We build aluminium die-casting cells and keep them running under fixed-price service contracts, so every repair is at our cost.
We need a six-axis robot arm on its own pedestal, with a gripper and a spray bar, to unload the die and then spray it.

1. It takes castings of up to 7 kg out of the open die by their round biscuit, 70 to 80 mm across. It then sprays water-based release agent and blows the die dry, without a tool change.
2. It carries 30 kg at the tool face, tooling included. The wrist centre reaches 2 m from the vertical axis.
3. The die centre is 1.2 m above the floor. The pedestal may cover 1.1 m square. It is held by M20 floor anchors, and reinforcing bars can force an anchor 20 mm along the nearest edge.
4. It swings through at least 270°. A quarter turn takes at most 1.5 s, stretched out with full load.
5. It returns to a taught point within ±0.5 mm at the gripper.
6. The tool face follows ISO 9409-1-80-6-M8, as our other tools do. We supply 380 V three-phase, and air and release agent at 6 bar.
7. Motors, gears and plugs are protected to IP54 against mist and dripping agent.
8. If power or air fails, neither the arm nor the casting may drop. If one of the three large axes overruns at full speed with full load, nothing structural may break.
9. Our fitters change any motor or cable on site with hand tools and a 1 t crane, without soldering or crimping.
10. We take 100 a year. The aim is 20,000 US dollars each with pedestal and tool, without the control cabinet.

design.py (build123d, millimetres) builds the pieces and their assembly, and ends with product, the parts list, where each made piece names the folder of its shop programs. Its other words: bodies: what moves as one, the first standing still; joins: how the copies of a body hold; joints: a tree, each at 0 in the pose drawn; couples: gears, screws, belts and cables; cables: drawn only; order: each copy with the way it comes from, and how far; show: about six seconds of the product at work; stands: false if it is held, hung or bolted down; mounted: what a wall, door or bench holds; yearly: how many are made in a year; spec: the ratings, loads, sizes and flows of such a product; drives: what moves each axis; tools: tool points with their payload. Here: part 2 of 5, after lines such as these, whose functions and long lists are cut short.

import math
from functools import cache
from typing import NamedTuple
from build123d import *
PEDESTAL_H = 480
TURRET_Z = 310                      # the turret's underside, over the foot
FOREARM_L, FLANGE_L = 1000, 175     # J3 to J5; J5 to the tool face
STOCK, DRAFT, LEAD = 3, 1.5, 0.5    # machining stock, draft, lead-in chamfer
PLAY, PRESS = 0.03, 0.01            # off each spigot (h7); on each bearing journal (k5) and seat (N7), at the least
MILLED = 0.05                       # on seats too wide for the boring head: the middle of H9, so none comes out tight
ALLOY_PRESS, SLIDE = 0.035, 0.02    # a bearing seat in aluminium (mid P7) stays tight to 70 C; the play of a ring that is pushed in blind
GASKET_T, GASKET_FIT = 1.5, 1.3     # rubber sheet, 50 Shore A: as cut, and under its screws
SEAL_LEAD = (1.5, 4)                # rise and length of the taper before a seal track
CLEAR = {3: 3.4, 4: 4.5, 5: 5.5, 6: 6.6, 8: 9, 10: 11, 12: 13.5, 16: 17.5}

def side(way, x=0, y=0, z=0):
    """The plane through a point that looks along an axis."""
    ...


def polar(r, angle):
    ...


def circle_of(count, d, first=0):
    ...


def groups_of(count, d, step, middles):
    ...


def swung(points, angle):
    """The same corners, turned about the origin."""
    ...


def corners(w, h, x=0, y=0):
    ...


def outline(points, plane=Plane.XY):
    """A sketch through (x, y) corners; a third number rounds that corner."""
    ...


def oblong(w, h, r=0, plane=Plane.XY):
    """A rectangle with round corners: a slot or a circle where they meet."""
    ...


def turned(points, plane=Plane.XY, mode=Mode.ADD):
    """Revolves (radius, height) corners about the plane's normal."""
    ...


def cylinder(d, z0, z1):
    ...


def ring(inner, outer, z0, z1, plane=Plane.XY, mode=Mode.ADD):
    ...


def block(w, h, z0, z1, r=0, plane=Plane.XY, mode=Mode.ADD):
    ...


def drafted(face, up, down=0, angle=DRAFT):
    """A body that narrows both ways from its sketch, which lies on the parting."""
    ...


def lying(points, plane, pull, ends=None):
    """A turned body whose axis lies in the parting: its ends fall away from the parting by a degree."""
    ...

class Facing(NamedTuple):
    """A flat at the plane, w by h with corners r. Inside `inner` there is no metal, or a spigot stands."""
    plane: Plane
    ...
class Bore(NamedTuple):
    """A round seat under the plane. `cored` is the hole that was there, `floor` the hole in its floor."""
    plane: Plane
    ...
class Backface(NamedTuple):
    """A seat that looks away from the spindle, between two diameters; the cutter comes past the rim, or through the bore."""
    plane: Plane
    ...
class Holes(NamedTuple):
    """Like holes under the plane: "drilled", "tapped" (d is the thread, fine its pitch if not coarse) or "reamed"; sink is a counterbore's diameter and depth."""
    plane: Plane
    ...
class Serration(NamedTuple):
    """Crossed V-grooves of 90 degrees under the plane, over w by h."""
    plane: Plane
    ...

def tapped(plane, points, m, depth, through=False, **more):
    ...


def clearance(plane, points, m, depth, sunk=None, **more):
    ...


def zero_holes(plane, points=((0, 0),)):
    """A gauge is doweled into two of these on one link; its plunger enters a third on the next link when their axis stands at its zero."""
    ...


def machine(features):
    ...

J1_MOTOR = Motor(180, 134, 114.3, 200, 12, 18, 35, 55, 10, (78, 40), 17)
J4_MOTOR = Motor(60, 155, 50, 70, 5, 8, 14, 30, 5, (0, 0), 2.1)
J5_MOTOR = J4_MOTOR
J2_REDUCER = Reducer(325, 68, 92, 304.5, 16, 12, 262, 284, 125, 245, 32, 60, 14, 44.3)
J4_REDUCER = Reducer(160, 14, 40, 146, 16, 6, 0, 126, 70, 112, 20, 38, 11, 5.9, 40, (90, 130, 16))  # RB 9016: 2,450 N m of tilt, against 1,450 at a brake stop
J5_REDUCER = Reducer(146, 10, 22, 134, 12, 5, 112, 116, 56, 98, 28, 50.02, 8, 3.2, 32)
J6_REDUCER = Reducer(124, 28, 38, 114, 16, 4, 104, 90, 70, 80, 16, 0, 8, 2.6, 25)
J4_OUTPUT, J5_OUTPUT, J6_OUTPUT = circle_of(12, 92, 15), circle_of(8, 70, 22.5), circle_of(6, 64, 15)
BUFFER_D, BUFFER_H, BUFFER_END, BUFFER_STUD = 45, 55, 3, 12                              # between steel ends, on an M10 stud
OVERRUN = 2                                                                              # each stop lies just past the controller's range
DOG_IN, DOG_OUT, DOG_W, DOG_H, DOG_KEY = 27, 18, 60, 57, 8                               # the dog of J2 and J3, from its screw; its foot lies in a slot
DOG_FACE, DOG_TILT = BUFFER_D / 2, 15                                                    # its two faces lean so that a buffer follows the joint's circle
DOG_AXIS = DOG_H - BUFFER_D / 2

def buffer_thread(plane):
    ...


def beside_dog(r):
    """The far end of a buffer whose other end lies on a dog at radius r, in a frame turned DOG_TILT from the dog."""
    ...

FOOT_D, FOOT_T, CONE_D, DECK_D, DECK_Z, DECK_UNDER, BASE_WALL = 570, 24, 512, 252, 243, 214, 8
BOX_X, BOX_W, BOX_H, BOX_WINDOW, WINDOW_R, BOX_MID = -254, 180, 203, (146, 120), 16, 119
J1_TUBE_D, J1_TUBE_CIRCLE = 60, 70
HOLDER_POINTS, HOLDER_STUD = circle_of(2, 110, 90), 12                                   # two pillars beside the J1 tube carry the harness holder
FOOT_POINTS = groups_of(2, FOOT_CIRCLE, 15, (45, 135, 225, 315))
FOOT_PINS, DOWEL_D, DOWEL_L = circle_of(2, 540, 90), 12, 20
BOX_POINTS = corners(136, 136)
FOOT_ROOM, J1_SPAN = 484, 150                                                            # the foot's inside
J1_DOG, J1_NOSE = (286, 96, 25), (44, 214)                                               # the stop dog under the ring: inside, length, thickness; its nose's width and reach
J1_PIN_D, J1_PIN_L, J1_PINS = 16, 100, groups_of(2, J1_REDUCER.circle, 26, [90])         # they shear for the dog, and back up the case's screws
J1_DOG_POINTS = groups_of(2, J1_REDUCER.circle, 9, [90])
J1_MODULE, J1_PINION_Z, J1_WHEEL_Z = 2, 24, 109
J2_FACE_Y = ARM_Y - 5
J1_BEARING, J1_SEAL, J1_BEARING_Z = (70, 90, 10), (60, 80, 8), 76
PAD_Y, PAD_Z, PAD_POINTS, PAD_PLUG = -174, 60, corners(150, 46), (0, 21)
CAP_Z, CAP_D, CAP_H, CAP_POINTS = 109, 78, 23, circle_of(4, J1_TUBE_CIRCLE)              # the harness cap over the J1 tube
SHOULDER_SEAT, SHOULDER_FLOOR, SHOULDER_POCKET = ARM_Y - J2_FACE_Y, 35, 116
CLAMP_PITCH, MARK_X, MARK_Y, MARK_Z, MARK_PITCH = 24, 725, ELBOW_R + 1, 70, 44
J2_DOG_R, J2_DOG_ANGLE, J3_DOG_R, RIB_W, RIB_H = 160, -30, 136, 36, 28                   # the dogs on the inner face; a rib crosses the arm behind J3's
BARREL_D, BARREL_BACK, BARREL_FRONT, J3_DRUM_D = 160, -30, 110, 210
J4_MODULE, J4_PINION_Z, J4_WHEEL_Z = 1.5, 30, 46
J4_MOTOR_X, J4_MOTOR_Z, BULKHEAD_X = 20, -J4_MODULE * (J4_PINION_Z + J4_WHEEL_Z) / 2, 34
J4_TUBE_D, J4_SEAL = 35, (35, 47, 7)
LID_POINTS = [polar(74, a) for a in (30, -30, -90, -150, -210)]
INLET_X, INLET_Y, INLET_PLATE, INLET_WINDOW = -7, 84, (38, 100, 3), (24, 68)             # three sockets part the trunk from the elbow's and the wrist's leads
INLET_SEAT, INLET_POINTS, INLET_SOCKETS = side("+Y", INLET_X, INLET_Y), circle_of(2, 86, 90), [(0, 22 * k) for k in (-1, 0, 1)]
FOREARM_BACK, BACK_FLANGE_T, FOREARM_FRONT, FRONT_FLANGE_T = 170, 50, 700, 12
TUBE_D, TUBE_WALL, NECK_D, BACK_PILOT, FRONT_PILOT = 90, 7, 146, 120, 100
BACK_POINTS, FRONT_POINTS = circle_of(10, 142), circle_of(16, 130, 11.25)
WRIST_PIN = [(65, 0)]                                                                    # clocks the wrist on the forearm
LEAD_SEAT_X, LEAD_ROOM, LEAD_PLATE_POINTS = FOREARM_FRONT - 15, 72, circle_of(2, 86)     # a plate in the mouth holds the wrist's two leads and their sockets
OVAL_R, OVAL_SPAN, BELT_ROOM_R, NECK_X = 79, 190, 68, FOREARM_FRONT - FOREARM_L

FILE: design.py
NEAR_INNER, NEAR_FLOOR, NEAR_FACE, FAR_INNER, FAR_FLOOR, FAR_FACE, J5_FACE_Y = -68, -77, -88, 91, 100, 111, 88
J5_MOTOR_X, J6_MOTOR_X, CARTRIDGE_D = -217.5, -152.5, 54
PLATE_POINTS = corners(20, 92, 20)
COVER_POINTS = [(x, v) for x in (-OVAL_SPAN / 2, 0, OVAL_SPAN / 2) for v in (-73, 73)] + [(s * (OVAL_SPAN / 2 + polar(73, a)[0]), polar(73, a)[1]) for s in (-1, 1) for a in (-30, 30)]
ROOT = [(-264, 74, 68), (-172, 74, 30), (-152, 55, 20), (-108, 53, 28)]                  # the upper half
ROOT_ROOM = [(-257, 66, 61), (-176, 66, 22), (-156, 47, 26), (-115, 45, 20)]
OVAL_L = OVAL_SPAN + 2 * OVAL_R
# The far ear takes all load along J5, so it is solid between the motor and the cartridge, and has a gusset: it gives 0.11 mm under 1 kN
FAR_GUSSET = [(-112, 68), (-77, 68, 5), (-77, FAR_INNER + 4), (-112, FAR_INNER + 4)]
NEAR_ROOM, FAR_ROOM, FAR_WELL = (-OVAL_SPAN - BELT_ROOM_R, BELT_ROOM_R), (-OVAL_SPAN - BELT_ROOM_R, -114), 86
WRIST_ZERO = zero_holes(side("+Z", -30, 0, OVAL_R), [(0, FAR_FLOOR + 2), (0, NEAR_FLOOR + 2)])


def wrist_side(way, face, floor, motor_x, room):
    middle, (x0, x1) = -OVAL_SPAN / 2, room
    return [Facing(side(way, middle, face), OVAL_L + 16, 2 * OVAL_R + 16, OVAL_R + 8, 120 * (x1 > 0), 6),
            Facing(side(way, (x0 + x1) / 2, floor), x1 - x0, 2 * BELT_ROOM_R, BELT_ROOM_R, 0, abs(face - floor)),
            Bore(side(way, 0, floor), CARTRIDGE_D, 17, 42, CARTRIDGE_D),
            tapped(side(way, middle, face), COVER_POINTS, 4, 10),
            tapped(side(way, motor_x, floor), PLATE_POINTS, 5, 11.5)]


WRIST_CUTS = [
    Facing(side("-X", NECK_X - 4), 164, 164, 82, 80, 5),
    Facing(side("-X", NECK_X), 164, 164, 82, FRONT_PILOT - PLAY, 9, True),
    tapped(side("-X", NECK_X), FRONT_POINTS, 6, 16),
    *wrist_side("-Y", NEAR_FACE, NEAR_FLOOR, J6_MOTOR_X, NEAR_ROOM),
    tapped(side("-Y", 0, NEAR_FLOOR), J5_OUTPUT, 6, NEAR_INNER - NEAR_FLOOR, True),
    *wrist_side("+Y", FAR_FACE, FAR_FLOOR, J5_MOTOR_X, FAR_ROOM),
    Facing(side("+Y", 0, FAR_FLOOR), FAR_WELL, FAR_WELL, FAR_WELL / 2, 42, FAR_FACE - FAR_FLOOR),
    Backface(side("+Y", 0, J5_FACE_Y), CARTRIDGE_D, 85, True, 6),
    clearance(side("+Y", 0, FAR_FLOOR), J5_OUTPUT, 6, FAR_FLOOR - J5_FACE_Y),
    Holes(side("-X", NECK_X), WRIST_PIN, 8, 9, "reamed", False), WRIST_ZERO]


def both_halves(points):
    return [*points, (points[-1][0] + 1.2, 0), *[(x, -z, r) for x, z, r in reversed(points)]]


@cache
def wrist_body():
    with BuildPart() as wrist:
        extrude(outline(both_halves(ROOT), side("+Y", 0, NEAR_INNER - 5)), FAR_INNER - NEAR_INNER + 10)
        for y0, y1 in ((NEAR_FACE - 4.5, NEAR_INNER), (FAR_INNER, FAR_FACE + 4.5)):
            with BuildPart():
                block(OVAL_L, 2 * OVAL_R, y0 - 1, y1 + 1, OVAL_R, side("+Y", -OVAL_SPAN / 2))
                add(drafted(oblong(OVAL_L + 40, y1 - y0, 0, side("+Z", -OVAL_SPAN / 2, (y0 + y1) / 2)), 90, 90, 1), mode=Mode.INTERSECT)
        add(lying([(0, NECK_X - 8), (NECK_D / 2, NECK_X - 8), (NECK_D / 2, NECK_X + 60, 40), (60, NECK_X + 100), (0, NECK_X + 100)], side("+X"), "+Z"))
        add(drafted(outline(FAR_GUSSET), 48, 48))
        add(lying([(0, J5_FACE_Y - 3), (40, J5_FACE_Y - 3), (42, FAR_INNER + 3), (0, FAR_INNER + 3)], side("+Y"), "+Z"))
    return wrist.part


@cache
def wrist_core():
    with BuildPart() as core:
        extrude(outline(both_halves(ROOT_ROOM), side("+Y", 0, NEAR_FLOOR + 17)), FAR_FLOOR - NEAR_FLOOR - 34)
        fillet(core.edges().group_by(Axis.Y)[0] + core.edges().group_by(Axis.Y)[-1], 4)
        block(132, 74, NEAR_FLOOR - 5, FAR_FLOOR + 5, 10, side("+Y", -185))
        block(36, 40, NEAR_FLOOR - 5, NEAR_FLOOR + 24, 8, side("+Y", J5_MOTOR_X + 4, 0, 30))  # the way of the J5 lead
        add(lying([(0, NECK_X - 52), (43, NECK_X - 52), (43, NECK_X + 24, 6), (58, NECK_X + 34, 6), (58, NECK_X + 56, 10), (44, NECK_X + 80), (0, NECK_X + 80)], side("+X"), "+Z"))
        for way, floor, (x0, x1) in (("-Y", NEAR_FLOOR, NEAR_ROOM), ("+Y", FAR_FLOOR, FAR_ROOM)):
            with BuildPart():
                block(x1 - x0 - 6, 2 * BELT_ROOM_R - 6, STOCK, 46, BELT_ROOM_R - STOCK, side(way, (x0 + x1) / 2, floor))
                block(OVAL_L, 2 * OVAL_R, FAR_FACE - FAR_FLOOR + STOCK, 46, OVAL_R, side(way, -OVAL_SPAN / 2, floor))
                add(drafted(oblong(OVAL_L + 40, 90, 0, side("+Z", -OVAL_SPAN / 2, floor)), 90, 90, 1), mode=Mode.INTERSECT)
            add(lying(cylinder(42, -22, STOCK + 2), side(way, 0, floor), "+Z"))
        add(lying(cylinder(FAR_WELL - 2 * STOCK, STOCK, 20), side("+Y", 0, FAR_FLOOR), "+Z"))
    return core.part


def make_wrist_body():
    with BuildPart() as wrist:
        add(wrist_body())
        add(wrist_core(), mode=Mode.SUBTRACT)
        machine(WRIST_CUTS)
    return wrist.part


COVER_H, COVER_RIM, COVER_T = 25, 9, 4
COVER_HOLES = clearance(side("+Z", z=COVER_H), COVER_POINTS, 4, COVER_H, COVER_H - COVER_RIM - 1)
COVER_CUTS = [Facing(side("-Z"), OVAL_L + 16, 2 * OVAL_R + 16, OVAL_R + 8, 120, STOCK + 1), COVER_HOLES]


@cache
def cover_body():
    with BuildPart() as cover:
        extrude(oblong(OVAL_L, 2 * OVAL_R, OVAL_R, Plane.XY.offset(-STOCK)), COVER_RIM + STOCK, taper=DRAFT)
        extrude(cover.faces().sort_by(Axis.Z)[-1], COVER_H - COVER_RIM, taper=32)
        fillet(cover.edges().group_by(Axis.Z)[-1], 5)
    return cover.part


@cache
def cover_core():
    with BuildPart() as core:
        add(drafted(oblong(OVAL_SPAN + 2 * BELT_ROOM_R, 2 * BELT_ROOM_R, BELT_ROOM_R, Plane.XY.offset(-STOCK)), COVER_H - COVER_T + STOCK, 20, 8))
        fillet(core.edges().group_by(Axis.Z)[-1], 4)
    return core.part


def make_wrist_cover():
    with BuildPart() as cover:
        add(cover_body())
        add(cover_core(), mode=Mode.SUBTRACT)
        machine(COVER_CUTS)
    return cover.part


# ---------------------------------------------------------------- tilting housing (origin on J5, flange toward -z)
SNOUT_D, SNOUT_Z, TILT_W, TILT_TOP, TILT_NEAR = 130, -116, 112, 85, -65
# J5 runs in the reducer's crossed roller bearing and, 103 from it, in a 6010 (16 kN static): 142 N m of tilt and 760 N load that with 1.8 kN
J5_SEAT_Y, TILT_BEARING, TILT_SEAL = J5_FACE_Y - J5_REDUCER.back, (50, 80, 16), (50, 80, 8)
TILT_BEARING_AT, TILT_ZEROS = TILT_SEAL[2] + 0.5, [zero_holes(side("+X", TILT_W / 2, 5, 30)), zero_holes(side("-X", -SNOUT_D / 2, 0, -94)), zero_holes(side("-X", -TILT_W / 2, 0, 25))]
TILT_PLUGS = tapped(side("-X", -TILT_W / 2, -10), [(0, 0), (0, -50)], 8, 10, True)       # grease inlet and outlet
SNOUT_THREADS = tapped(side("+X", SNOUT_D / 2 + 1, 0, -95), circle_of(2, 18), 4, 8)     # for a dress bracket; two screws close them
TILT_CUTS = [
    Facing(side("+Y", 0, J5_SEAT_Y), 160, 160, 80, 104),
    Bore(side("+Y", 0, J5_SEAT_Y), J5_REDUCER.spigot + MILLED, J5_REDUCER.seated + 2, 108, 80, 1),
    tapped(side("+Y", 0, J5_SEAT_Y), J5_REDUCER.points, 5, 15),
    Facing(side("-Y", 0, TILT_NEAR), 104, 104, 52, 66),
    Bore(side("-Y", 0, TILT_NEAR), TILT_BEARING[1] - ALLOY_PRESS, TILT_BEARING_AT + TILT_BEARING[2], 72, 72, 1),
    Facing(side("-Z", z=SNOUT_Z), 146, 146, 73, 78),
    Bore(side("-Z", z=SNOUT_Z), J6_REDUCER.spigot, J6_REDUCER.seated + 2, 82, 76, 1),
    tapped(side("-Z", z=SNOUT_Z), J6_REDUCER.points, 4, 12), TILT_PLUGS, SNOUT_THREADS, *TILT_ZEROS]


@cache
def tilt_body():
    with BuildPart() as tilt:
        add(drafted(outline([(-58, -70), (44, -70), (44, TILT_TOP, 12), (-58, TILT_TOP, 24)], side("+X")), TILT_W / 2, TILT_W / 2, 2))
        fillet(tilt.edges().group_by(Axis.X)[0] + tilt.edges().group_by(Axis.X)[-1], 9)
        add(lying([(0, SNOUT_Z - 4), (SNOUT_D / 2, SNOUT_Z - 4), (SNOUT_D / 2, -84, 30), (46, -25), (0, -25)], Plane.XY, "+X"))
        add(lying([(0, 18), (J5_REDUCER.flange / 2, 22, 8), (J5_REDUCER.flange / 2, J5_SEAT_Y + 4), (0, J5_SEAT_Y + 4)], side("+Y"), "+X", (0, J5_SEAT_Y + 3.8)))
        add(drafted(oblong(30, 12, 4, SNOUT_THREADS.plane.offset(-8)), 8, angle=5))
        add(lying([(0, 45), (50, 45), (46, 4 - TILT_NEAR), (0, 4 - TILT_NEAR)], side("-Y"), "+X"))
    return tilt.part


@cache
def tilt_core():
    with BuildPart() as core:
        extrude(outline([(-36, -66, 6), (31, -66, 6), (31, TILT_TOP - 9, 6), (-48, TILT_TOP - 9, 14), (-48, 54, 6), (-36, 46, 6)], side("+X", 9 - TILT_W / 2)), TILT_W - 18)
        fillet(core.edges().group_by(Axis.X)[0] + core.edges().group_by(Axis.X)[-1], 5)
        add(lying([(0, 25), (40, 25), (54, 34), (54, 110), (0, 110)], side("+Y"), "+X"))
        add(lying(cylinder(72, 30, 110), side("-Y"), "+X"))
        add(lying([(0, 20), (38, 20), (38, 78), (41, 82), (41, 155), (0, 155)], side("-Z"), "+X"))
    return core.part


def make_tilting_housing():
    with BuildPart() as tilt:
        add(tilt_body())
        add(tilt_core(), mode=Mode.SUBTRACT)
        machine(TILT_CUTS)
    return tilt.part


# ---------------------------------------------------------------- pedestal
FLOOR_W, FLOOR_T, TOP_W, TOP_T, LEG_W, LEG_WALL, LEG_R, LEG_PITCH = 950, 15, 655, 15.5, 90, 4, 10, 550
SLOT_L, SLOT_W, SLOT_EDGE, SLOT_PITCH = 66, 22, 428, 376
LEG_L = PEDESTAL_H - FLOOR_T - TOP_T
ANCHOR_SLOTS = [(s * SLOT_EDGE, k * SLOT_PITCH, 90) for s in (-1, 1) for k in (-1, 0, 1)] + [(0, s * SLOT_EDGE, 0) for s in (-1, 1)]
TOP_SEAT = Facing(side("+Z", z=TOP_T), FOOT_D + 6, FOOT_D + 6, FOOT_D / 2 + 3, FOOT_ROOM - 10, 0.5, True)  # skimmed into 16 plate after welding
HATCH_D, HATCH_COVER, HATCH_POINTS = 424, (456, 1.5), circle_of(8, 442, 22.5)            # under the base, for J1's output screws and the harness
DISH_D, DISH_FLOOR, DISH_H, DISH_R = 410, 120, 70, 10                                    # the cover is dished for the leads' bend under the holder
HATCH_THREADS, HATCH_HOLES = tapped(side("+Z", z=TOP_T + TOP_SEAT.height), HATCH_POINTS, 6, 16, True), clearance(side("+Z", z=HATCH_COVER[1]), HATCH_POINTS, 6, HATCH_COVER[1])
EARTH_HOLE = tapped(HATCH_THREADS.plane, [polar(224, 188), (0, 305)], 6, 16, True)       # the second takes the cell's bonding lead, from below
TOP_CUTS = [HATCH_THREADS, EARTH_HOLE, clearance(side("+Z", z=TOP_T), FOOT_POINTS, 16, TOP_T), Holes(side("+Z", z=TOP_T), FOOT_PINS, DOWEL_D, DOWEL_L / 2, "reamed", False)]
LEG_CUTS = [Holes(side("-Y", 0, -LEG_W / 2), [(22, 160), (22, 280), (22, 400), (-26, 360), (-26, 400)], 5, LEG_WALL)]


def make_floor_plate():
    with BuildPart() as plate:
        with BuildSketch():
            RectangleRounded(FLOOR_W, FLOOR_W, 3)
            for x, y, angle in ANCHOR_SLOTS:
                with Locations((x, y)):
                    SlotOverall(SLOT_L, SLOT_W, rotation=angle, mode=Mode.SUBTRACT)
        extrude(amount=FLOOR_T)
    return plate.part


def make_top_plate():
    with BuildPart() as plate:
        block(TOP_W, TOP_W, 0, TOP_T + TOP_SEAT.height, 3)
        ring(0, HATCH_D, 0, TOP_T + TOP_SEAT.height, mode=Mode.SUBTRACT)
        machine([TOP_SEAT, *TOP_CUTS])
    return plate.part


def dish_line(t=0):
    """The hatch cover's section from its middle to its rim, t from its inner face."""
    shift = t * math.tan(math.atan2(2 * DISH_H, DISH_D - DISH_FLOOR) / 2)
    return [(0, DISH_H + t), (DISH_FLOOR / 2 + shift, DISH_H + t, DISH_R + t), (DISH_D / 2 + shift, t, DISH_R - t), (HATCH_COVER[0] / 2, t)]


def make_hatch_cover():
    with BuildPart() as cover:
        turned(dish_line() + dish_line(HATCH_COVER[1])[::-1])
        machine([HATCH_HOLES])
    return cover.part


def make_hatch_gasket():
    with BuildPart() as gasket:
        ring(HATCH_D, HATCH_COVER[0], 0, GASKET_T)
        machine([HATCH_HOLES._replace(plane=side("+Z", z=GASKET_T), depth=GASKET_T)])
    return gasket.part


def make_leg():
    with BuildPart() as leg:
        block(LEG_W, LEG_W, 0, LEG_L, LEG_R)
        block(LEG_W - 2 * LEG_WALL, LEG_W - 2 * LEG_WALL, 0, LEG_L, LEG_R - LEG_WALL, mode=Mode.SUBTRACT)
        machine(LEG_CUTS)
    return leg.part


# ---------------------------------------------------------------- sheet pieces
class Socket(NamedTuple):
    """A Han B bulkhead housing: its place across the plate, the pitch of its screws, and its contacts as (diameter, places)."""
    at: float
    pitch: float
    contacts: list

    @property
    def holes(self):
        return clearance(side("+Z", z=5), corners(32, self.pitch), 4, 5)


MODULES = [14.7 * (k - 2.5) for k in range(6)]
POWER_SOCKET = Socket(2, 130, [(6, [(x, y) for y in MODULES[:3] for x in (-7, 7)]), (4, [(x, MODULES[3]) for x in (-9, 0, 9)]),   # Han 24 B
                               (2.5, [(x, y + v) for y in MODULES[4:] for v in (-3, 3) for x in (-9, -3, 3, 9)])])
SIGNAL_SOCKET = Socket(-54, 103, [(1.6, [(4.5 * (i - 2.5), 5.5 * (k - 5.5)) for i in range(6) for k in range(12)])])              # Han 16 B
SOCKETS = [POWER_SOCKET, SIGNAL_SOCKET]
PANEL_W, PANEL_H, PANEL_T = 176, 152, 5
BOARD_W, BOARD_H, BOARD_T, BOARD_R, BOARD_HOLE = 48, 94, 1.6, 2, 3.2
HOLDER_PEGS, PEG_HOLE = [(0, 27.25), (-12, -19.23)], 2.64                                # AA cell holder
BOARD_AT, BOARD_PLUG, SPACER_L = (59, 5), -34, 10                                        # outside the plate, on its far side
BOARD_POINTS = corners(BOARD_W - 8, BOARD_H - 8)
HOOD, HOOD_ROOM, HOOD_POINTS, HOOD_EYE = (56, 124, 34), (50, 108, 31), circle_of(2, 116, 90), (-46, 8)  # the battery cover, and its lead's hole
HOOD_HOLES = clearance(side("+Z", z=HOOD[2]), HOOD_POINTS, 4, HOOD[2])
HOOD_CUTS = [Facing(side("-Z", z=HOOD_ROOM[2]), *HOOD_ROOM[:2], 5, 0, HOOD_ROOM[2]), HOOD_HOLES._replace(plane=side("-Z"))]
HOLDER, HOLDER_DROP = (72, 136, 20), 220                                                 # holds the harness on J1's axis, so far under the deck
HOLDER_HOLES, GRIP_D, GRIP_L = clearance(side("+Z", z=HOLDER[2]), HOLDER_POINTS, 8, HOLDER[2]), 50, 20
PANEL_HOLES = clearance(side("+Z", z=PANEL_T), BOX_POINTS, 6, PANEL_T)
PANEL_CUTS = [tapped(side("+Z", *at, PANEL_T), points, m, PANEL_T, True) for at, points, m in (
    *[((s.at, 0), s.holes.points, 4) for s in SOCKETS], (BOARD_AT, BOARD_POINTS, 3), ((BOARD_AT[0], 0), HOOD_POINTS, 4))]
BRACKET_L, BRACKET_T, BRACKET_R, BRACKET_TOP, BRACKET_SHELF, PLUG_WINDOW = 464, 5, 6, 50, 110, 22
BRACKET_HOLES, PLUG_HOLE = clearance(side("+Z", z=BRACKET_T), PAD_POINTS, 8, BRACKET_T), Holes(side("+Z", z=BRACKET_T), [PAD_PLUG], PLUG_WINDOW, BRACKET_T)
CLAMP_T, CLAMP_R, CLAMP_W, CLAMP_BACK, CLAMP_STEP_X, CLAMP_DROP, CLAMP_END, TAB_W, TAB_X = 3, 3, 40, 16, 30, 17, 58, 58, 40
SADDLE_X, SADDLE_L, SADDLE_H, HARNESS_D = 48, 20, 40, 30
# The elbow's clamp is an angle, and holds its saddle so that the loop winds round J3 in one sweep
ELBOW_CLAMP_BACK, ELBOW_CLAMP_X, ELBOW_SADDLE_AT = 8, 14, (-36, 132)
ELBOW_CLAMP_LEG = [(CLAMP_W / 2, 50), (-22, 162, 5), (-48, 162, 5), (-48, 100), (-CLAMP_W / 2, 30)]
ELBOW_TAB = side("-X", ELBOW_CLAMP_X + CLAMP_T, *ELBOW_SADDLE_AT)
SADDLE_POINTS = circle_of(2, 44, 90)
CLAMP_HOLES = clearance(side("+Z", z=CLAMP_T), circle_of(2, CLAMP_PITCH, 90), 5, CLAMP_T)
TAB_HOLES = clearance(side("+Z", z=CLAMP_T), SADDLE_POINTS, 5, CLAMP_T)
SADDLE_CUTS = [Facing(side("+X", -SADDLE_L / 2, 0, 0), HARNESS_D, 2 * HARNESS_D + 2, HARNESS_D / 2, 0, SADDLE_L), tapped(side("+Z"), SADDLE_POINTS, 5, 12)]
MARK_SIZE, LID_T, LID_NOTCH, LID_EYE = (66, 24, 4), 3, 63, (0, -2, 30)
MARK_HOLES = clearance(side("+Z", z=MARK_SIZE[2]), circle_of(2, MARK_PITCH), 5, MARK_SIZE[2])
LID_HOLES = clearance(side("+Z", z=LID_T), LID_POINTS, 4, LID_T)
LEAD_SOCKET, LEAD_PLUG, PLUG_GRIP, LEAD_NUT = (19, 30, 16, 16), (21, 34), 7, (18, 3)     # round connectors M16: the socket's body and thread, the plug, the nut
INLET_HOLES = clearance(side("+Z", z=INLET_PLATE[2]), INLET_POINTS, 4, INLET_PLATE[2])
LEAD_SOCKETS, LEAD_PILLAR_POINTS, LEAD_HOLDER, LEAD_GRIP_D = corners(34, 0, 0, 18)[::2], circle_of(2, 56, 90), (69, 6), J4_TUBE_D + 2
PILLAR_L = 70                                                                            # from the wrist's socket plate to the lead holder
LEAD_PLATE_HOLES, LEAD_PILLAR_THREADS = clearance(side("+Z", z=PANEL_T), LEAD_PLATE_POINTS, 4, PANEL_T), tapped(side("+Z", z=PANEL_T), LEAD_PILLAR_POINTS, 6, PANEL_T, True)
LEAD_HOLDER_HOLES = clearance(side("+Z", z=LEAD_HOLDER[1]), LEAD_PILLAR_POINTS, 6, LEAD_HOLDER[1])
MOTOR_COLLAR, COLLAR_SQUEEZE = (70, 68, 12), 0.6                                         # two foam halves round the J4 motor, in its pocket
J2_BACK, J2_FORWARD = 70, 90                                                             # from upright
J2_STOP_ANGLES, J2_STOP_RING, J2_STOP_TAIL = (180, -90), (268, 324, 329), 16.5           # J2's two stops, each under two case screws and on a dowel
J2_STOP_GAPS = (90 + J2_BACK + OVERRUN + J2_DOG_ANGLE - J2_STOP_ANGLES[0], 90 - J2_FORWARD - OVERRUN + J2_DOG_ANGLE - J2_STOP_ANGLES[1])  # to the dog, as it touches
J2_STOP_H, J2_STOP_STEP = J2_REDUCER.front - SHOULDER_SEAT - 4, J2_FACE_Y + J2_REDUCER.front + 1
J2_STOP_HOLES = clearance(side("+Z", z=J2_STOP_H), groups_of(2, J2_REDUCER.circle, 360 / J2_REDUCER.count, [0]), 12, J2_STOP_H, 13)
J2_STOP_PIN = Holes(side("-Z"), [(J2_REDUCER.circle / 2, 0)], DOWEL_D, DOWEL_L + 1, "reamed", False)
DOG_HOLE = clearance(side("+Z", z=DOG_H), [(0, 0)], 16, DOG_H, 16.5)
DOG_FACES = [Plane(Rot(0, 0, s * DOG_TILT) * side(way, 0, s * DOG_FACE, DOG_AXIS).location) for s, way in ((1, "+Y"), (-1, "-Y"))]
DOG_STUDS = [tapped(face, [(0, 0)], 10, DOG_FACE - 6, True) for face in DOG_FACES]
J1_DOG_CUTS = [clearance(side("+Z", z=J1_DOG[2]), J1_DOG_POINTS, 10, J1_DOG[2], 10.5), Holes(side("+Z", z=J1_DOG[2]), J1_PINS, J1_PIN_D, J1_DOG[2], "reamed")]
MOTOR_PLATE, MOTOR_PLATE_T, TENSION = [(-32, -32, 6), (3, -57, 6), (42, -57, 6), (42, 57, 6), (3, 57, 6), (-32, 32, 6)], 6, 4
MOTOR_PLATE_CUTS = [Bore(side("+Z", z=MOTOR_PLATE_T), J5_MOTOR.spigot, MOTOR_PLATE_T, 48, J5_MOTOR.spigot, 0), tapped(side("+Z", z=MOTOR_PLATE_T), J5_MOTOR.points, 5, MOTOR_PLATE_T, True)]


def make_connector_plate():
    with BuildPart() as plate:
        block(PANEL_W, PANEL_H, 0, PANEL_T, 10)
        for socket in SOCKETS:
            block(35, socket.pitch - 17, 0, PANEL_T, 3, side("+Z", socket.at), Mode.SUBTRACT)
        machine([PANEL_HOLES, *PANEL_CUTS, Holes(side("+Z", z=PANEL_T), [(BOARD_AT[0], HOOD_EYE[0])], HOOD_EYE[1], PANEL_T)])
    return plate.part


def make_connector_gasket():
    with BuildPart() as gasket:
        block(PANEL_W, PANEL_H, 0, GASKET_T, 10)
        block(*BOX_WINDOW, 0, GASKET_T, WINDOW_R, mode=Mode.SUBTRACT)
        machine([clearance(side("+Z", z=GASKET_T), BOX_POINTS, 6, GASKET_T)])
    return gasket.part


def make_battery_board():
    with BuildPart() as board:
        block(BOARD_W, BOARD_H, 0, BOARD_T, BOARD_R)
        machine([Holes(side("+Z", z=BOARD_T), BOARD_POINTS, BOARD_HOLE, BOARD_T), Holes(side("+Z", z=BOARD_T), HOLDER_PEGS, PEG_HOLE, BOARD_T)])
    return board.part

def make_battery_cover():
    with BuildPart() as cover:
        block(*HOOD[:2], 0, HOOD[2])
        machine(HOOD_CUTS)
    return cover.part


def make_battery_gasket():
    with BuildPart() as gasket:
        block(*HOOD[:2], 0, GASKET_T, 1)
        block(*HOOD_ROOM[:2], 0, GASKET_T, 5, mode=Mode.SUBTRACT)
        machine([clearance(side("+Z", z=GASKET_T), HOOD_POINTS, 4, GASKET_T)])
    return gasket.part


def make_harness_holder():
    with BuildPart() as holder:
        block(*HOLDER[:2], 0, HOLDER[2], 16)
        machine([HOLDER_HOLES, Holes(side("+Z", z=HOLDER[2]), [(0, 0)], GRIP_D, HOLDER[2])])
    return holder.part


def make_j1_stop_dog():
    (inside, length, thickness), (width, reach) = J1_DOG, J1_NOSE
    with BuildPart() as dog:
        half = [(length / 2, 100), (length / 2, 166, 4), (width / 2, 170, 3), (width / 2, reach, 2)]
        extrude(outline(half + [(-x, *rest) for x, *rest in reversed(half)]), thickness)
        ring(0, inside, 0, thickness, mode=Mode.SUBTRACT)
        machine(J1_DOG_CUTS)
    return dog.part


def j2_buffer_seat(gap):
    way, (x, y) = math.copysign(1, gap), beside_dog(J2_DOG_R)
    return Plane(Rot(0, 0, gap - way * DOG_TILT) * side("+Y" if way > 0 else "-Y", x, -way * y, J2_STOP_H - BUFFER_D / 2).location)


def j2_stop_sections(gap):
    """The foot, which lies in the drum, and the head, which widens behind the buffer."""
    way, (x, y) = math.copysign(1, gap), beside_dog(J2_DOG_R)
    on_face = lambda *radii: swung([(r, -way * y) for r in radii], gap - way * DOG_TILT)
    with BuildSketch() as head:
        add(outline([polar(100, -way * J2_STOP_TAIL), polar(260, -way * J2_STOP_TAIL), *on_face(260, 100)]))
        Circle(J2_STOP_RING[2] / 2, mode=Mode.INTERSECT)
        Circle(J2_STOP_RING[0] / 2, mode=Mode.SUBTRACT)
        add(outline([polar(J2_REDUCER.circle / 2, 0), polar(J2_STOP_RING[1] / 2, -way * 4), *on_face(x + BUFFER_D / 2, x - 10)]))
    with BuildSketch() as foot:
        add(head.sketch)
        Circle(J2_STOP_RING[1] / 2, mode=Mode.INTERSECT)
    return foot.face(), head.face()


def make_j2_stop(gap):
    foot, head = j2_stop_sections(gap)
    with BuildPart() as stop:
        extrude(foot, J2_STOP_STEP, dir=(0, 0, 1))
        extrude(Pos(0, 0, J2_STOP_STEP) * head, J2_STOP_H - J2_STOP_STEP, dir=(0, 0, 1))
        machine([J2_STOP_HOLES, J2_STOP_PIN, buffer_thread(j2_buffer_seat(gap))])
    return stop.part


def make_j2_rear_stop():
    return make_j2_stop(J2_STOP_GAPS[0])


def make_j2_front_stop():
    return make_j2_stop(J2_STOP_GAPS[1])


def dog_wedge():
    half = [(x, (DOG_FACE + x * math.sin(math.radians(DOG_TILT))) / math.cos(math.radians(DOG_TILT))) for x in (-DOG_IN, DOG_OUT)]
    return outline(half + [(x, -y) for x, y in reversed(half)], Plane.XY.offset(DOG_KEY + 2))


def make_stop_dog():
    with BuildPart() as dog:
        block(DOG_IN + DOG_OUT, DOG_W, 0, DOG_KEY + 2, 0, side("+Z", (DOG_OUT - DOG_IN) / 2))
        extrude(dog_wedge(), DOG_H - DOG_KEY - 2)
        machine([DOG_HOLE, *DOG_STUDS])
    return dog.part


def make_valve_bracket():
    t, top, r = BRACKET_T, BRACKET_TOP, BRACKET_R
    with BuildPart() as bracket:
        extrude(outline([(-PAD_Z, 0), (top, 0, r + t), (top, BRACKET_SHELF), (top - t, BRACKET_SHELF), (top - t, t, r), (-PAD_Z, t)], side("+X")), BRACKET_L / 2, both=True)
        machine([BRACKET_HOLES, PLUG_HOLE])
    return bracket.part


def make_cable_clamp():
    t, r, x, low = CLAMP_T, CLAMP_R, CLAMP_STEP_X, -CLAMP_DROP
    with BuildPart() as clamp:
        extrude(outline([(-CLAMP_BACK, 0), (x, 0, r), (x, low, r + t), (CLAMP_END, low), (CLAMP_END, low + t), (x + t, low + t, r), (x + t, t, r + t), (-CLAMP_BACK, t)], side("-Y")), CLAMP_W / 2, both=True)
        block(CLAMP_END - TAB_X, TAB_W, low, low + t, 0, side("+Z", (CLAMP_END + TAB_X) / 2))
        machine([CLAMP_HOLES, TAB_HOLES._replace(plane=side("+Z", SADDLE_X, 0, low + t))])
    return clamp.part


def make_elbow_clamp():
    t, r, x, knee = CLAMP_T, CLAMP_R, ELBOW_CLAMP_X, 10
    with BuildPart() as clamp:
        extrude(outline([(-ELBOW_CLAMP_BACK, 0), (x + t, 0, r + t), (x + t, knee), (x, knee), (x, t, r), (-ELBOW_CLAMP_BACK, t)], side("-Y")), CLAMP_W / 2, both=True)
        extrude(outline([(-CLAMP_W / 2, knee), (CLAMP_W / 2, knee), *ELBOW_CLAMP_LEG], side("+X", x)), t)
        machine([CLAMP_HOLES, TAB_HOLES._replace(plane=ELBOW_TAB.offset(t))])
    return clamp.part


def make_cable_saddle():
    with BuildPart() as saddle:
        block(SADDLE_L, TAB_W, -SADDLE_H, 0)
        machine(SADDLE_CUTS)
    return saddle.part


def make_zero_plate():
    with BuildPart() as plate:
        block(*MARK_SIZE[:2], 0, MARK_SIZE[2], 3)
        machine([MARK_HOLES])
    return plate.part


def make_elbow_lid(t=LID_T, eye=LID_EYE[2]):
    with BuildPart() as lid:
        ring(0, BARREL_D - 1, 0, t)
        block(LID_NOTCH, 2 * LID_NOTCH, 0, t, 3, side("+Z", 0, LID_NOTCH / 2 - J4_MOTOR_Z), Mode.SUBTRACT)
        machine([LID_HOLES, Holes(side("+Z", z=t), [LID_EYE[:2]], eye, t)])
    return lid.part


def make_lid_gasket():
    return make_elbow_lid(GASKET_T, LID_EYE[2] + 8)


def make_elbow_socket_plate():
    with BuildPart() as plate:
        block(*INLET_PLATE[:2], 0, INLET_PLATE[2], 5)
        machine([INLET_HOLES, Holes(INLET_HOLES.plane, INLET_SOCKETS, LEAD_SOCKET[2] + 0.3, INLET_PLATE[2])])
    return plate.part


def make_wrist_socket_plate():
    with BuildPart() as plate:
        ring(0, FRONT_PILOT - 1, 0, PANEL_T)
        machine([LEAD_PLATE_HOLES, LEAD_PILLAR_THREADS, Holes(LEAD_PLATE_HOLES.plane, LEAD_SOCKETS, LEAD_SOCKET[2] + 0.3, PANEL_T)])
    return plate.part


def make_lead_holder():
    with BuildPart() as holder:
        ring(LEAD_GRIP_D, LEAD_HOLDER[0], 0, LEAD_HOLDER[1])
        machine([LEAD_HOLDER_HOLES])
    return holder.part


def make_motor_collar():
    (w, h, t), more = MOTOR_COLLAR, 2 * COLLAR_SQUEEZE
    wide, narrow = J4_MOTOR.frame - more, J4_MOTOR.waist - more
    with BuildPart() as collar:
        with BuildSketch():
            RectangleRounded(w + more, h + more, 10)
            RectangleRounded(wide, narrow, 2, mode=Mode.SUBTRACT)
            RectangleRounded(narrow, wide, 2, mode=Mode.SUBTRACT)
            split(bisect_by=Plane.YZ)
        extrude(amount=t)
    return collar.part


def make_motor_plate():
    with BuildPart() as plate:
        extrude(outline(MOTOR_PLATE), MOTOR_PLATE_T)
        for x, y in PLATE_POINTS:
            block(CLEAR[5] + TENSION, CLEAR[5], 0, MOTOR_PLATE_T, CLEAR[5] / 2, side("+Z", x, y), Mode.SUBTRACT)
        machine(MOTOR_PLATE_CUTS)
    return plate.part


def make_cover_gasket():
    with BuildPart() as gasket:
        block(OVAL_L, 2 * OVAL_R, 0, GASKET_T, OVAL_R)
        block(OVAL_SPAN + 2 * BELT_ROOM_R, 2 * BELT_ROOM_R, 0, GASKET_T, BELT_ROOM_R, mode=Mode.SUBTRACT)
        machine([clearance(side("+Z", z=GASKET_T), COVER_POINTS, 4, GASKET_T)])
    return gasket.part


# ---------------------------------------------------------------- turned pieces, as steps along z
class Steps(NamedTuple):
    """A turned piece. Outside and inside are (diameter, from z, to z), rising; outer corners get a lead-in, but at the heights in `sharp`.
    At the height `cone` the outside ends in the long taper that leads a seal's lip on."""
    outside: list
    inside: list = []
    sharp: tuple = ()
    cone: float = None

    def contour(self, steps, way):
        points = []
        for k, (d, z0, z1) in enumerate(steps):
            r = d / 2
            for z, into, other in ((z0, 1, k - 1), (z1, -1, k + 1)):
                proud = d > 0 and z not in self.sharp and (not 0 <= other < len(steps) or way * (d - steps[other][0]) > 2 * LEAD)
                rise, run = SEAL_LEAD if way > 0 and z == self.cone else (LEAD, LEAD)
                points += [(r - way * rise, z), (r, z + into * run)][::into] if proud else [(r, z)]
        return points

    @property
    def outer(self):
        return self.contour(self.outside, 1)

    @property
    def inner(self):
        return self.contour(self.inside or [(0, self.outside[0][1], self.outside[-1][2])], -1)

    def turn(self):
        turned(self.outer + self.inner[::-1])


class Teeth(NamedTuple):
    """Involute teeth, 20 degrees, the first on +x."""
    module: float
    count: int
    z0: float
    z1: float
    backlash: float = 0.12

    @property
    def tip(self):
        return self.module * (self.count + 2)

    def cut(self):
        pitch = self.module * self.count / 2
        base, root, top = pitch * math.cos(math.radians(20)), pitch - 1.25 * self.module, self.tip / 2 + 0.2
        roll = lambda r: math.degrees(math.tan(a := math.acos(min(base / r, 1))) - a)
        half = lambda r: 90 / self.count + math.degrees(self.backlash / 4 / pitch) + roll(r) - roll(pitch)
        start = max(base, root)
        radii = [start + (top - start) * k / 4 for k in range(5)]
        with BuildPart() as gap:
            with BuildSketch(Plane.XY.offset(self.z0)):
                with BuildLine():
                    for s in (-1, 1):
                        Spline(*[polar(r, s * half(r)) for r in radii])
                        if root < start:
                            Line(polar(root, s * half(root)), polar(start, s * half(start)))
                    Line(polar(root, -half(root)), polar(root, half(root)))
                    Polyline(polar(top, -half(top)), (top + 1, 0), polar(top, half(top)))
                make_face()
            extrude(amount=self.z1 - self.z0)
        return [Rot(0, 0, (k + 0.5) * 360 / self.count) * gap.part for k in range(self.count)]


class Keyway(NamedTuple):
    """DIN 6885 keyway in a bore, on +x."""
    width: float
    reach: float
    z0: float
    z1: float

    def cut(self):
        with BuildPart() as tool:
            block(self.reach, self.width, self.z0, self.z1, 0, side("+Z", self.reach / 2))
        return [tool.part]


KEY_RISE = {4: 1.5, 5: 2, 6: 2.5, 10: 3}


def keyway(shaft, key, z0, z1):
    return Keyway(key, shaft / 2 + KEY_RISE[key] + 0.3, z0, z1)


def from_steps(steps, cuts=()):
    with BuildPart() as piece:
        steps.turn()
        machine(cuts)
    return piece.part


J1_WHEEL_AT, J1_HUB_D, J1_WHEEL_POINTS = 48, 110, circle_of(6, 92)
J1_TUBE_L = TURRET_Z + CAP_Z - 5 - DECK_UNDER
J1_TUBE = Steps([(80, -6, 0), (J1_TUBE_D - PLAY, 0, J1_TUBE_L)], [(GRIP_D, -6, J1_TUBE_L)], cone=J1_TUBE_L)
HARNESS_CAP = Steps([(J1_TUBE_D + 1.8, -2, 0), (CAP_D, 0, CAP_H)], [(GRIP_D, -2, CAP_H)])
CAP_HOLES = clearance(side("+Z", z=CAP_H), CAP_POINTS, 4, CAP_H)
J1_TUBE_SEAL, J1_TUBE_GROOVE = (55, 3), (36, 40)                                         # O-ring, and its groove's walls
J1_TUBE_HOLES = clearance(side("-Z", z=-6), circle_of(4, J1_TUBE_CIRCLE, 45), 4, 6)
# The teeth stay as quenched, so their backlash leaves 0.05 after the most growth and ovality
J1_BACKLASH, J4_BACKLASH = 0.22, 0.16
J1_WHEEL_TEETH, J1_PINION_TEETH = Teeth(J1_MODULE, J1_WHEEL_Z, 0, 20, J1_BACKLASH), Teeth(J1_MODULE, J1_PINION_Z, -117, -93, J1_BACKLASH)
J1_WHEEL = Steps([(J1_WHEEL_TEETH.tip, 0, 20), (75, 20, J1_BEARING_Z - J1_WHEEL_AT), (J1_BEARING[0] + PRESS, J1_BEARING_Z - J1_WHEEL_AT, 38)], [(J1_HUB_D, 0, 3), (J1_TUBE_D + 2, 3, 38)])
J1_WHEEL_HOLES = clearance(side("+Z", z=20), J1_WHEEL_POINTS, 6, 17)
J1_PINION = Steps([(J1_PINION_TEETH.tip, -117, -93), (42, -93, -68), (54, -68, -10)], [(15, -117, -70), (CLEAR[8], -70, -55), (43, -55, -49), (J1_MOTOR.shaft, -49, -10)], (-70, -55, -49))
J1_PINION_KEYWAY = keyway(J1_MOTOR.shaft, J1_MOTOR.key, -49, -10)
J4_FACE_X, J4_WHEEL_AT, J4_HUB_D, J4_WHEEL_POINTS = BARREL_FRONT + J4_REDUCER.back, 36, 58, circle_of(6, 48)
J4_WHEEL_TEETH, J4_PINION_TEETH = Teeth(J4_MODULE, J4_WHEEL_Z, 0, 14, J4_BACKLASH), Teeth(J4_MODULE, J4_PINION_Z, -31, -15, J4_BACKLASH)
J4_WHEEL = Steps([(J4_WHEEL_TEETH.tip, 0, 14)], [(J4_REDUCER.bore, 0, 12), (J4_HUB_D, 12, 14)])
J4_WHEEL_HOLES = clearance(side("-Z"), J4_WHEEL_POINTS, 4, 12, 5)
J4_PINION = Steps([(J4_PINION_TEETH.tip, -31, -15), (30, -15, -4)], [(J4_MOTOR.shaft, -31, -4)])
HUB_SCREW_Z = -9
J4_PINION_KEYWAY, J4_PINION_HOLE = keyway(J4_MOTOR.shaft, J4_MOTOR.key, -31, -4), tapped(side("+X", 15, 0, HUB_SCREW_Z), [(0, 0)], 4, 7, True)
RING_FACE = FOREARM_BACK - J4_FACE_X
J4_RING = Steps([(BARREL_D, -7, RING_FACE), (BACK_PILOT - PLAY, RING_FACE, RING_FACE + 4)], [(J4_REDUCER.output, -7, 0), (J4_REDUCER.bore, 0, RING_FACE + 4)])
J4_RING_HOLES = clearance(side("+Z", z=RING_FACE + 4), J4_OUTPUT, 8, RING_FACE + 4, 9)
J4_RING_CUTS = [J4_RING_HOLES, tapped(side("+Z", z=RING_FACE), BACK_POINTS, 8, RING_FACE + 7, True)]
J4_TUBE_X, J4_TUBE_BORE, J4_TUBE_PRESS = 25, 30, 0.06
J4_TUBE_SEAT, J4_TUBE_L = J4_FACE_X - J4_TUBE_X, FOREARM_BACK + 4 - J4_TUBE_X
J4_TUBE = Steps([(J4_TUBE_D, 0, J4_TUBE_SEAT), (J4_REDUCER.bore + J4_TUBE_PRESS, J4_TUBE_SEAT, J4_TUBE_L), (44, J4_TUBE_L, J4_TUBE_L + 4)], [(J4_TUBE_BORE, 0, J4_TUBE_L + 4)], cone=0)
SHAFT_D, CARTRIDGE_T, CARTRIDGE_L = 12, 7, 38
SHAFT_BEARING, SHAFT_SEAL, PULLEY_BEARING = (12, 32, 10), (16, 28, 7), (17, 35, 10)      # the shaft steps up from one to the next, so none passes over the seat of another
TRACK_Z, SHAFT_SEAL_Z, PULLEY_BEARING_Z = SHAFT_BEARING[2] + 1 - CARTRIDGE_L, -14, CARTRIDGE_T - PULLEY_BEARING[2]
NOSE_Z = NEAR_FLOOR - TILT_NEAR + 0.2
CARTRIDGE = Steps([(TILT_BEARING[0] - SLIDE, -CARTRIDGE_L, NOSE_Z), (CARTRIDGE_D - PLAY, NOSE_Z, 0), (84, 0, CARTRIDGE_T)],
                  [(SHAFT_BEARING[1] + SLIDE, -CARTRIDGE_L, TRACK_Z - 1), (SHAFT_SEAL[1], TRACK_Z - 1, SHAFT_SEAL_Z), (26, SHAFT_SEAL_Z, PULLEY_BEARING_Z),
                   (PULLEY_BEARING[1] + SLIDE, PULLEY_BEARING_Z, CARTRIDGE_T)], cone=-CARTRIDGE_L)
CARTRIDGE_HOLES = clearance(side("+Z", z=CARTRIDGE_T), J5_OUTPUT, 6, CARTRIDGE_T)
BELT_PITCH, BELT_Z, BELT_W, BELT_T, SMALL_PULLEY, LARGE_PULLEY, GROOVE_D = 5, 14, 15, 1.7, 24, 30, 3.3  # HTD 5M
KEY_Z, KEY_L, CLIP_Z, CLIP_T, CLIP_GROOVE = -51, 16, -CARTRIDGE_L - 1.1, 1, 11.5         # DIN 6885 A 4 x 4 x 16, DIN 471


def pulley_d(teeth):
    return teeth * BELT_PITCH / math.pi - 1.14


SHAFT_END, PULLEY_Z, PULLEY_END = -62, CARTRIDGE_T + 2, BELT_Z + BELT_W + 0.5
PULLEY_SHAFT = Steps([(SHAFT_D - SLIDE, SHAFT_END, CLIP_Z), (SHAFT_D + PRESS, CLIP_Z, TRACK_Z), (SHAFT_SEAL[0], TRACK_Z, PULLEY_BEARING_Z),
                      (PULLEY_BEARING[0] + PRESS, PULLEY_BEARING_Z, CARTRIDGE_T), (21, CARTRIDGE_T, PULLEY_Z), (SHAFT_D - SLIDE, PULLEY_Z, PULLEY_END)], cone=TRACK_Z)
SHAFT_THREAD = tapped(side("-Z", z=SHAFT_END), [(0, 0)], 4, 12)
SHAFT_KEYSEATS = [Facing(side("+X", SHAFT_D / 2 - 2.5, 0, z), 4, KEY_L, 2, 0, 2.5) for z in (KEY_Z, PULLEY_END - 2 - KEY_L / 2)]
J6_FACE_Z = SNOUT_Z - J6_REDUCER.back
FLANGE_T, FLANGE_PILOT, FLANGE_POINTS, FLANGE_PIN = FLANGE_L + J6_FACE_Z, 50, circle_of(6, 80, 30), [(40, 0)]  # ISO 9409-1-80-6-M8
TOOL_FLANGE = Steps([(100, -2, FLANGE_T)], [(J6_REDUCER.output, -2, 0), (20, 0, FLANGE_T - 6), (FLANGE_PILOT, FLANGE_T - 6, FLANGE_T)])
TOOL_FLANGE_HOLES = clearance(side("+Z", z=FLANGE_T), J6_OUTPUT, 6, FLANGE_T, 7)
TOOL_FLANGE_CUTS = [TOOL_FLANGE_HOLES, tapped(side("+Z", z=FLANGE_T), FLANGE_POINTS, 8, 14), Holes(side("+Z", z=FLANGE_T), FLANGE_PIN, 8, 9, "reamed", False)]
FLANGE_ZERO = zero_holes(side("-X", -TOOL_FLANGE.outside[0][0] / 2, 0, 10))
WASHER = (17, 30, 0, 3)                                                                  # ISO 7089 M16
TOOL_TUBE_D, TOOL_TUBE_WALL, COLLAR_L, COLLAR_POINTS = 50, 4, 24, circle_of(4, 63, 45)
COLLAR = Steps([(76, 0, COLLAR_L)], [(TOOL_TUBE_D + 0.2, 0, COLLAR_L)])
COLLAR_HOLES = clearance(side("+Z", z=COLLAR_L), COLLAR_POINTS, 5, COLLAR_L, 6)
ROUND_WAYS, DOG_POINT = ("+Y", "-Y", "+X", "-X"), (5.5, 4)                               # ISO 4028 M8
COLLAR_GRIPS = [tapped(side(way, z=COLLAR_L / 2).offset(38), [(0, 0)], 8, 14, True) for way in ROUND_WAYS]


def make_j1_cable_tube():
    with BuildPart() as tube:
        J1_TUBE.turn()
        ring(J1_TUBE_SEAL[0], J1_TUBE_D, *J1_TUBE_GROOVE, mode=Mode.SUBTRACT)
        machine([J1_TUBE_HOLES])
    return tube.part


def make_harness_cap():
    return from_steps(HARNESS_CAP, [CAP_HOLES])


def make_j1_wheel():
    return from_steps(J1_WHEEL, [J1_WHEEL_TEETH, J1_WHEEL_HOLES])


def make_j1_pinion():
    return from_steps(J1_PINION, [J1_PINION_TEETH, J1_PINION_KEYWAY])


def make_j4_wheel():
    return from_steps(J4_WHEEL, [J4_WHEEL_TEETH, J4_WHEEL_HOLES])


def make_j4_pinion():
    return from_steps(J4_PINION, [J4_PINION_TEETH, J4_PINION_KEYWAY, J4_PINION_HOLE])


def make_j4_output_ring():
    return from_steps(J4_RING, J4_RING_CUTS)


def make_bearing_cartridge():
    return from_steps(CARTRIDGE, [CARTRIDGE_HOLES])


def make_tool_flange():
    return from_steps(TOOL_FLANGE, [*TOOL_FLANGE_CUTS, FLANGE_ZERO])


def make_tube_collar():
    return from_steps(COLLAR, [COLLAR_HOLES, *COLLAR_GRIPS])


def make_pulley_shaft():
    with BuildPart() as shaft:
        PULLEY_SHAFT.turn()
        ring(CLIP_GROOVE, SHAFT_D + 1, CLIP_Z, -CARTRIDGE_L, mode=Mode.SUBTRACT)
        machine([*SHAFT_KEYSEATS, SHAFT_THREAD])
    return shaft.part


def make_j4_cable_tube():
    return from_steps(J4_TUBE)


# ---------------------------------------------------------------- tool (origin on the flange face, hanging toward -z)
BLOCK_W, BLOCK_L, BLOCK_H, BLOCK_ROOF, TOOL_Z, TUBE_SEAT, HOSE_D, HOSE_HOLE = 120, 200, 85, 18, -47, 10, 52, 50
HEAD_Y, HEAD_L, HEAD_W, HEAD_H, HEAD_SEAT, GRIPPER_Y, GRIPPER_D, GRIPPER_PLATE_T = -387, 55, 94, 84, 45, -509, 110, 12
HEAD_FACE = 62                                                                           # from the tube's axis; sets the gripper back by its spring's length
SPRAY_Y, SPRAY_L, SPRAY_W, SPRAY_H, SPRAY_SEAT = 170, 130, 64, 72, 30
BAR_W, BAR_L, GALLERY_D, NOZZLE_FIRST, NOZZLE_PITCH, NOZZLE_COUNT = 50, 300, 10.5, 25, 50, 6
AIR_GALLERY_D, AIR_GALLERY_Z, AIR_PORT_D = 9, 16, 4                                      # a second gallery brings air to every nozzle
GRIPPER_TUBE_L = -HEAD_Y + HEAD_SEAT - BLOCK_L / 2 + TUBE_SEAT
SPRAY_TUBE_L = SPRAY_Y + SPRAY_SEAT - BLOCK_L / 2 + TUBE_SEAT
BLOCK_LID_POINTS, SPRAY_LID_POINTS = corners(BLOCK_W - 12, BLOCK_L - 16), corners(SPRAY_L - 14, SPRAY_H - 12)
HEAD_POINTS, GRIPPER_POINTS, BAR_POINTS = corners(28, 68), circle_of(3, 90, 30), corners(28, 14)
BLOCK_HOLES = clearance(side("-Z", z=-BLOCK_ROOF), FLANGE_POINTS, 8, BLOCK_ROOF)
AIR_LOCK, AIR_LOCK_Y, AIR_LOCK_POINTS = (42, 22, 36), -62, circle_of(2, 32)              # the gripper's check valve, under the block's roof
BLOCK_CUTS = [
    Facing(side("+Z"), BLOCK_W + 30, BLOCK_L + 30, 10, FLANGE_PILOT - PLAY, 5, True),
    Holes(side("+Z"), FLANGE_PIN, 8, 9, "reamed", False),
    Facing(side("-Z", z=-BLOCK_ROOF), BLOCK_W - 24, BLOCK_L - 32, 14, 0, BLOCK_H - BLOCK_ROOF),
    BLOCK_HOLES,
    tapped(side("-Z", 0, AIR_LOCK_Y, -BLOCK_ROOF), AIR_LOCK_POINTS, 4, 11),
    tapped(side("-Z", z=-BLOCK_H), BLOCK_LID_POINTS, 4, 9),
    *[cut for way, y in (("-Y", -BLOCK_L / 2), ("+Y", BLOCK_L / 2)) for cut in (
        Bore(side(way, 0, y, TOOL_Z), TOOL_TUBE_D + 0.2, TUBE_SEAT),
        Bore(side(way, 0, y, TOOL_Z).offset(-TUBE_SEAT), 42, 7, 0, 42, 0),
        tapped(side(way, 0, y, TOOL_Z), COLLAR_POINTS, 5, 13.5))],
    Bore(side("+X", BLOCK_W / 2, 0, TOOL_Z), HOSE_HOLE, 13, 0, HOSE_HOLE)]
HEAD_GRIPS = [tapped(side(way, 0, -HEAD_SEAT / 2, z), [(0, -12), (0, 12)], 8, 18, True) for way, z in (("+Z", HEAD_H / 2), ("-Z", -HEAD_H / 2))]
HEAD_CUTS = [
    Bore(side("+Y"), TOOL_TUBE_D + 0.2, HEAD_SEAT),
    Bore(side("-Y", 0, -HEAD_L), 38, HEAD_L - HEAD_SEAT + 1, 0, 38, 0),
    tapped(side("+X", HEAD_FACE, -HEAD_L + 26), HEAD_POINTS, 6, 14), *HEAD_GRIPS]
GRIPPER_PLATE_L = HEAD_Y - GRIPPER_Y
HEAD_HOLES = clearance(side("+Z", HEAD_Y - HEAD_L + 26 - GRIPPER_Y, 0, GRIPPER_PLATE_T), HEAD_POINTS, 6, GRIPPER_PLATE_T, 6.5)
GRIPPER_HOLES = clearance(side("+Z", z=GRIPPER_PLATE_T), GRIPPER_POINTS, 6, GRIPPER_PLATE_T, 6.5)
SPARE_HOLES = Holes(side("+Z", z=GRIPPER_PLATE_T), [(0, 0), *corners(0, 68, HEAD_HOLES.plane.origin.X - 42)[:2]], 5, GRIPPER_PLATE_T)
BAR_HOLES = clearance(side("-Y", 0, SPRAY_L - 14), BAR_POINTS, 5, 14)
SPRAY_GRIPS = [tapped(side(way, 0, SPRAY_SEAT / 2, z), [(0, 0)], 8, 12, True) for way, z in (("+Z", SPRAY_H / 2), ("-Z", -SPRAY_H / 2))]
SPRAY_CUTS = [
    Facing(side("+X", 8 - SPRAY_W / 2, (SPRAY_SEAT + 6 + SPRAY_L - 14) / 2), SPRAY_L - SPRAY_SEAT - 20, SPRAY_H - 22, 8, 0, SPRAY_W - 8),
    tapped(side("+X", SPRAY_W / 2, SPRAY_L / 2), SPRAY_LID_POINTS, 4, 9),
    Bore(side("-Y"), TOOL_TUBE_D + 0.2, SPRAY_SEAT),
    Bore(side("-Y", 0, SPRAY_SEAT), 42, 10, 0, 42, 0),
    clearance(side("+Y", 0, SPRAY_L), BAR_POINTS, 5, 14),
    Facing(side("+Y", 0, SPRAY_L - 23, AIR_GALLERY_Z / 2 - 0.5), 18, AIR_GALLERY_Z + 17, 8, 0, 23), *SPRAY_GRIPS]
NOZZLE_PORTS = tapped(side("+X", BAR_W / 2), [(NOZZLE_FIRST + k * NOZZLE_PITCH, 0) for k in range(NOZZLE_COUNT)], 10, 22, True)
GALLERY_ENDS = [tapped(plane, [(0, 0)], 12, 14, True, fine=1.5) for plane in (side("-Y"), side("+Y", 0, BAR_L))]  # inlet and plug
AIR_GALLERY_ENDS = [tapped(plane, [(0, 0)], 10, 11, True, fine=1) for plane in (side("-Y", z=AIR_GALLERY_Z), side("+Y", 0, BAR_L, AIR_GALLERY_Z))]
NOZZLE_AIR = Holes(NOZZLE_PORTS.plane, [(y, AIR_GALLERY_Z - 2) for y, _ in NOZZLE_PORTS.points], AIR_PORT_D, BAR_W / 2 - 1, through=False)
BAR_CUTS = [NOZZLE_PORTS, NOZZLE_AIR, tapped(side("-Y"), BAR_POINTS, 5, 13), *GALLERY_ENDS, *AIR_GALLERY_ENDS]
GRIPPER_H, JAW_Z, JAW_TOP, JAW_POINTS, JAW_STROKE = 108, 96, 110, [(24, 0), (40, 0)], 8  # 30 of the height is for the closing spring
FINGER_T, FINGER_W, FINGER_R, FINGER_IN, FINGER_OUT, FINGER_L, PAD_AT = 8, 26, 15, 16, 72, 68, 52
FINGER_HOLES = clearance(side("+Z", z=FINGER_T), JAW_POINTS, 6, FINGER_T)
FINGER_EYE = clearance(side("+X", FINGER_OUT, 0, PAD_AT), [(0, 0)], 6, FINGER_T)
GRIP_PAD, GRIP_PAD_T = [(-10, 0), (-10, -14, 3), (-18, -14), (-18, -22), (27, -22), (27, -14), (10, -14, 3), (10, 0)], 15
GRIP_PAD_CUTS = [tapped(side("+Y", 0, 0, GRIP_PAD_T / 2), [(0, 0)], 6, 13)]
# Hardened pyramids bite into the hot biscuit: 3 x 500 N x 0.5 hold twice the 380 N that a brake stop asks
GRIP_TEETH = Serration(side("-Y", 4.5, -22, GRIP_PAD_T / 2), 45, GRIP_PAD_T, 3.75, 1.6)
PAD_BLOCK_W, PAD_BLOCK_L = 20, 24
PAD_BLOCK_HOLE = clearance(side("+Z", z=PAD_BLOCK_L), [(0, 0)], 6, PAD_BLOCK_L, 7)
BLOCK_LID_HOLES = clearance(side("+Z", z=LID_T), BLOCK_LID_POINTS, 4, LID_T)
SPRAY_LID_HOLES = clearance(side("+Z", z=LID_T), SPRAY_LID_POINTS, 4, LID_T)


def make_tool_block():
    with BuildPart() as piece:
        block(BLOCK_W, BLOCK_L, -BLOCK_H, 5)
        machine(BLOCK_CUTS)
    return piece.part


def make_block_lid():
    with BuildPart() as lid:
        block(BLOCK_W, BLOCK_L, 0, LID_T, 2)
        machine([BLOCK_LID_HOLES])
    return lid.part


def dog_holes(*from_end, length):
    """Where the points of the set screws enter a tool tube: four in the collar, and pairs near its far end."""
    rows = [(way, TUBE_SEAT + COLLAR_L / 2) for way in ROUND_WAYS] + [(way, length - z) for z in from_end for way in ROUND_WAYS[:2]]
    return [Holes(side(way, z=z).offset(TOOL_TUBE_D / 2), [(0, 0)], DOG_POINT[0] + 0.2, TOOL_TUBE_WALL + 1) for way, z in rows]


GRIPPER_TUBE_HOLES = dog_holes(*[HEAD_SEAT / 2 + y for _, y in HEAD_GRIPS[0].points], length=GRIPPER_TUBE_L)
SPRAY_TUBE_HOLES = dog_holes(SPRAY_SEAT / 2, length=SPRAY_TUBE_L)


def make_tool_tube(length, holes):
    with BuildPart() as tube:
        ring(TOOL_TUBE_D - 2 * TOOL_TUBE_WALL, TOOL_TUBE_D, 0, length)
        machine(holes)
    return tube.part


def make_gripper_tube():
    return make_tool_tube(GRIPPER_TUBE_L, GRIPPER_TUBE_HOLES)


def make_spray_tube():
    return make_tool_tube(SPRAY_TUBE_L, SPRAY_TUBE_HOLES)
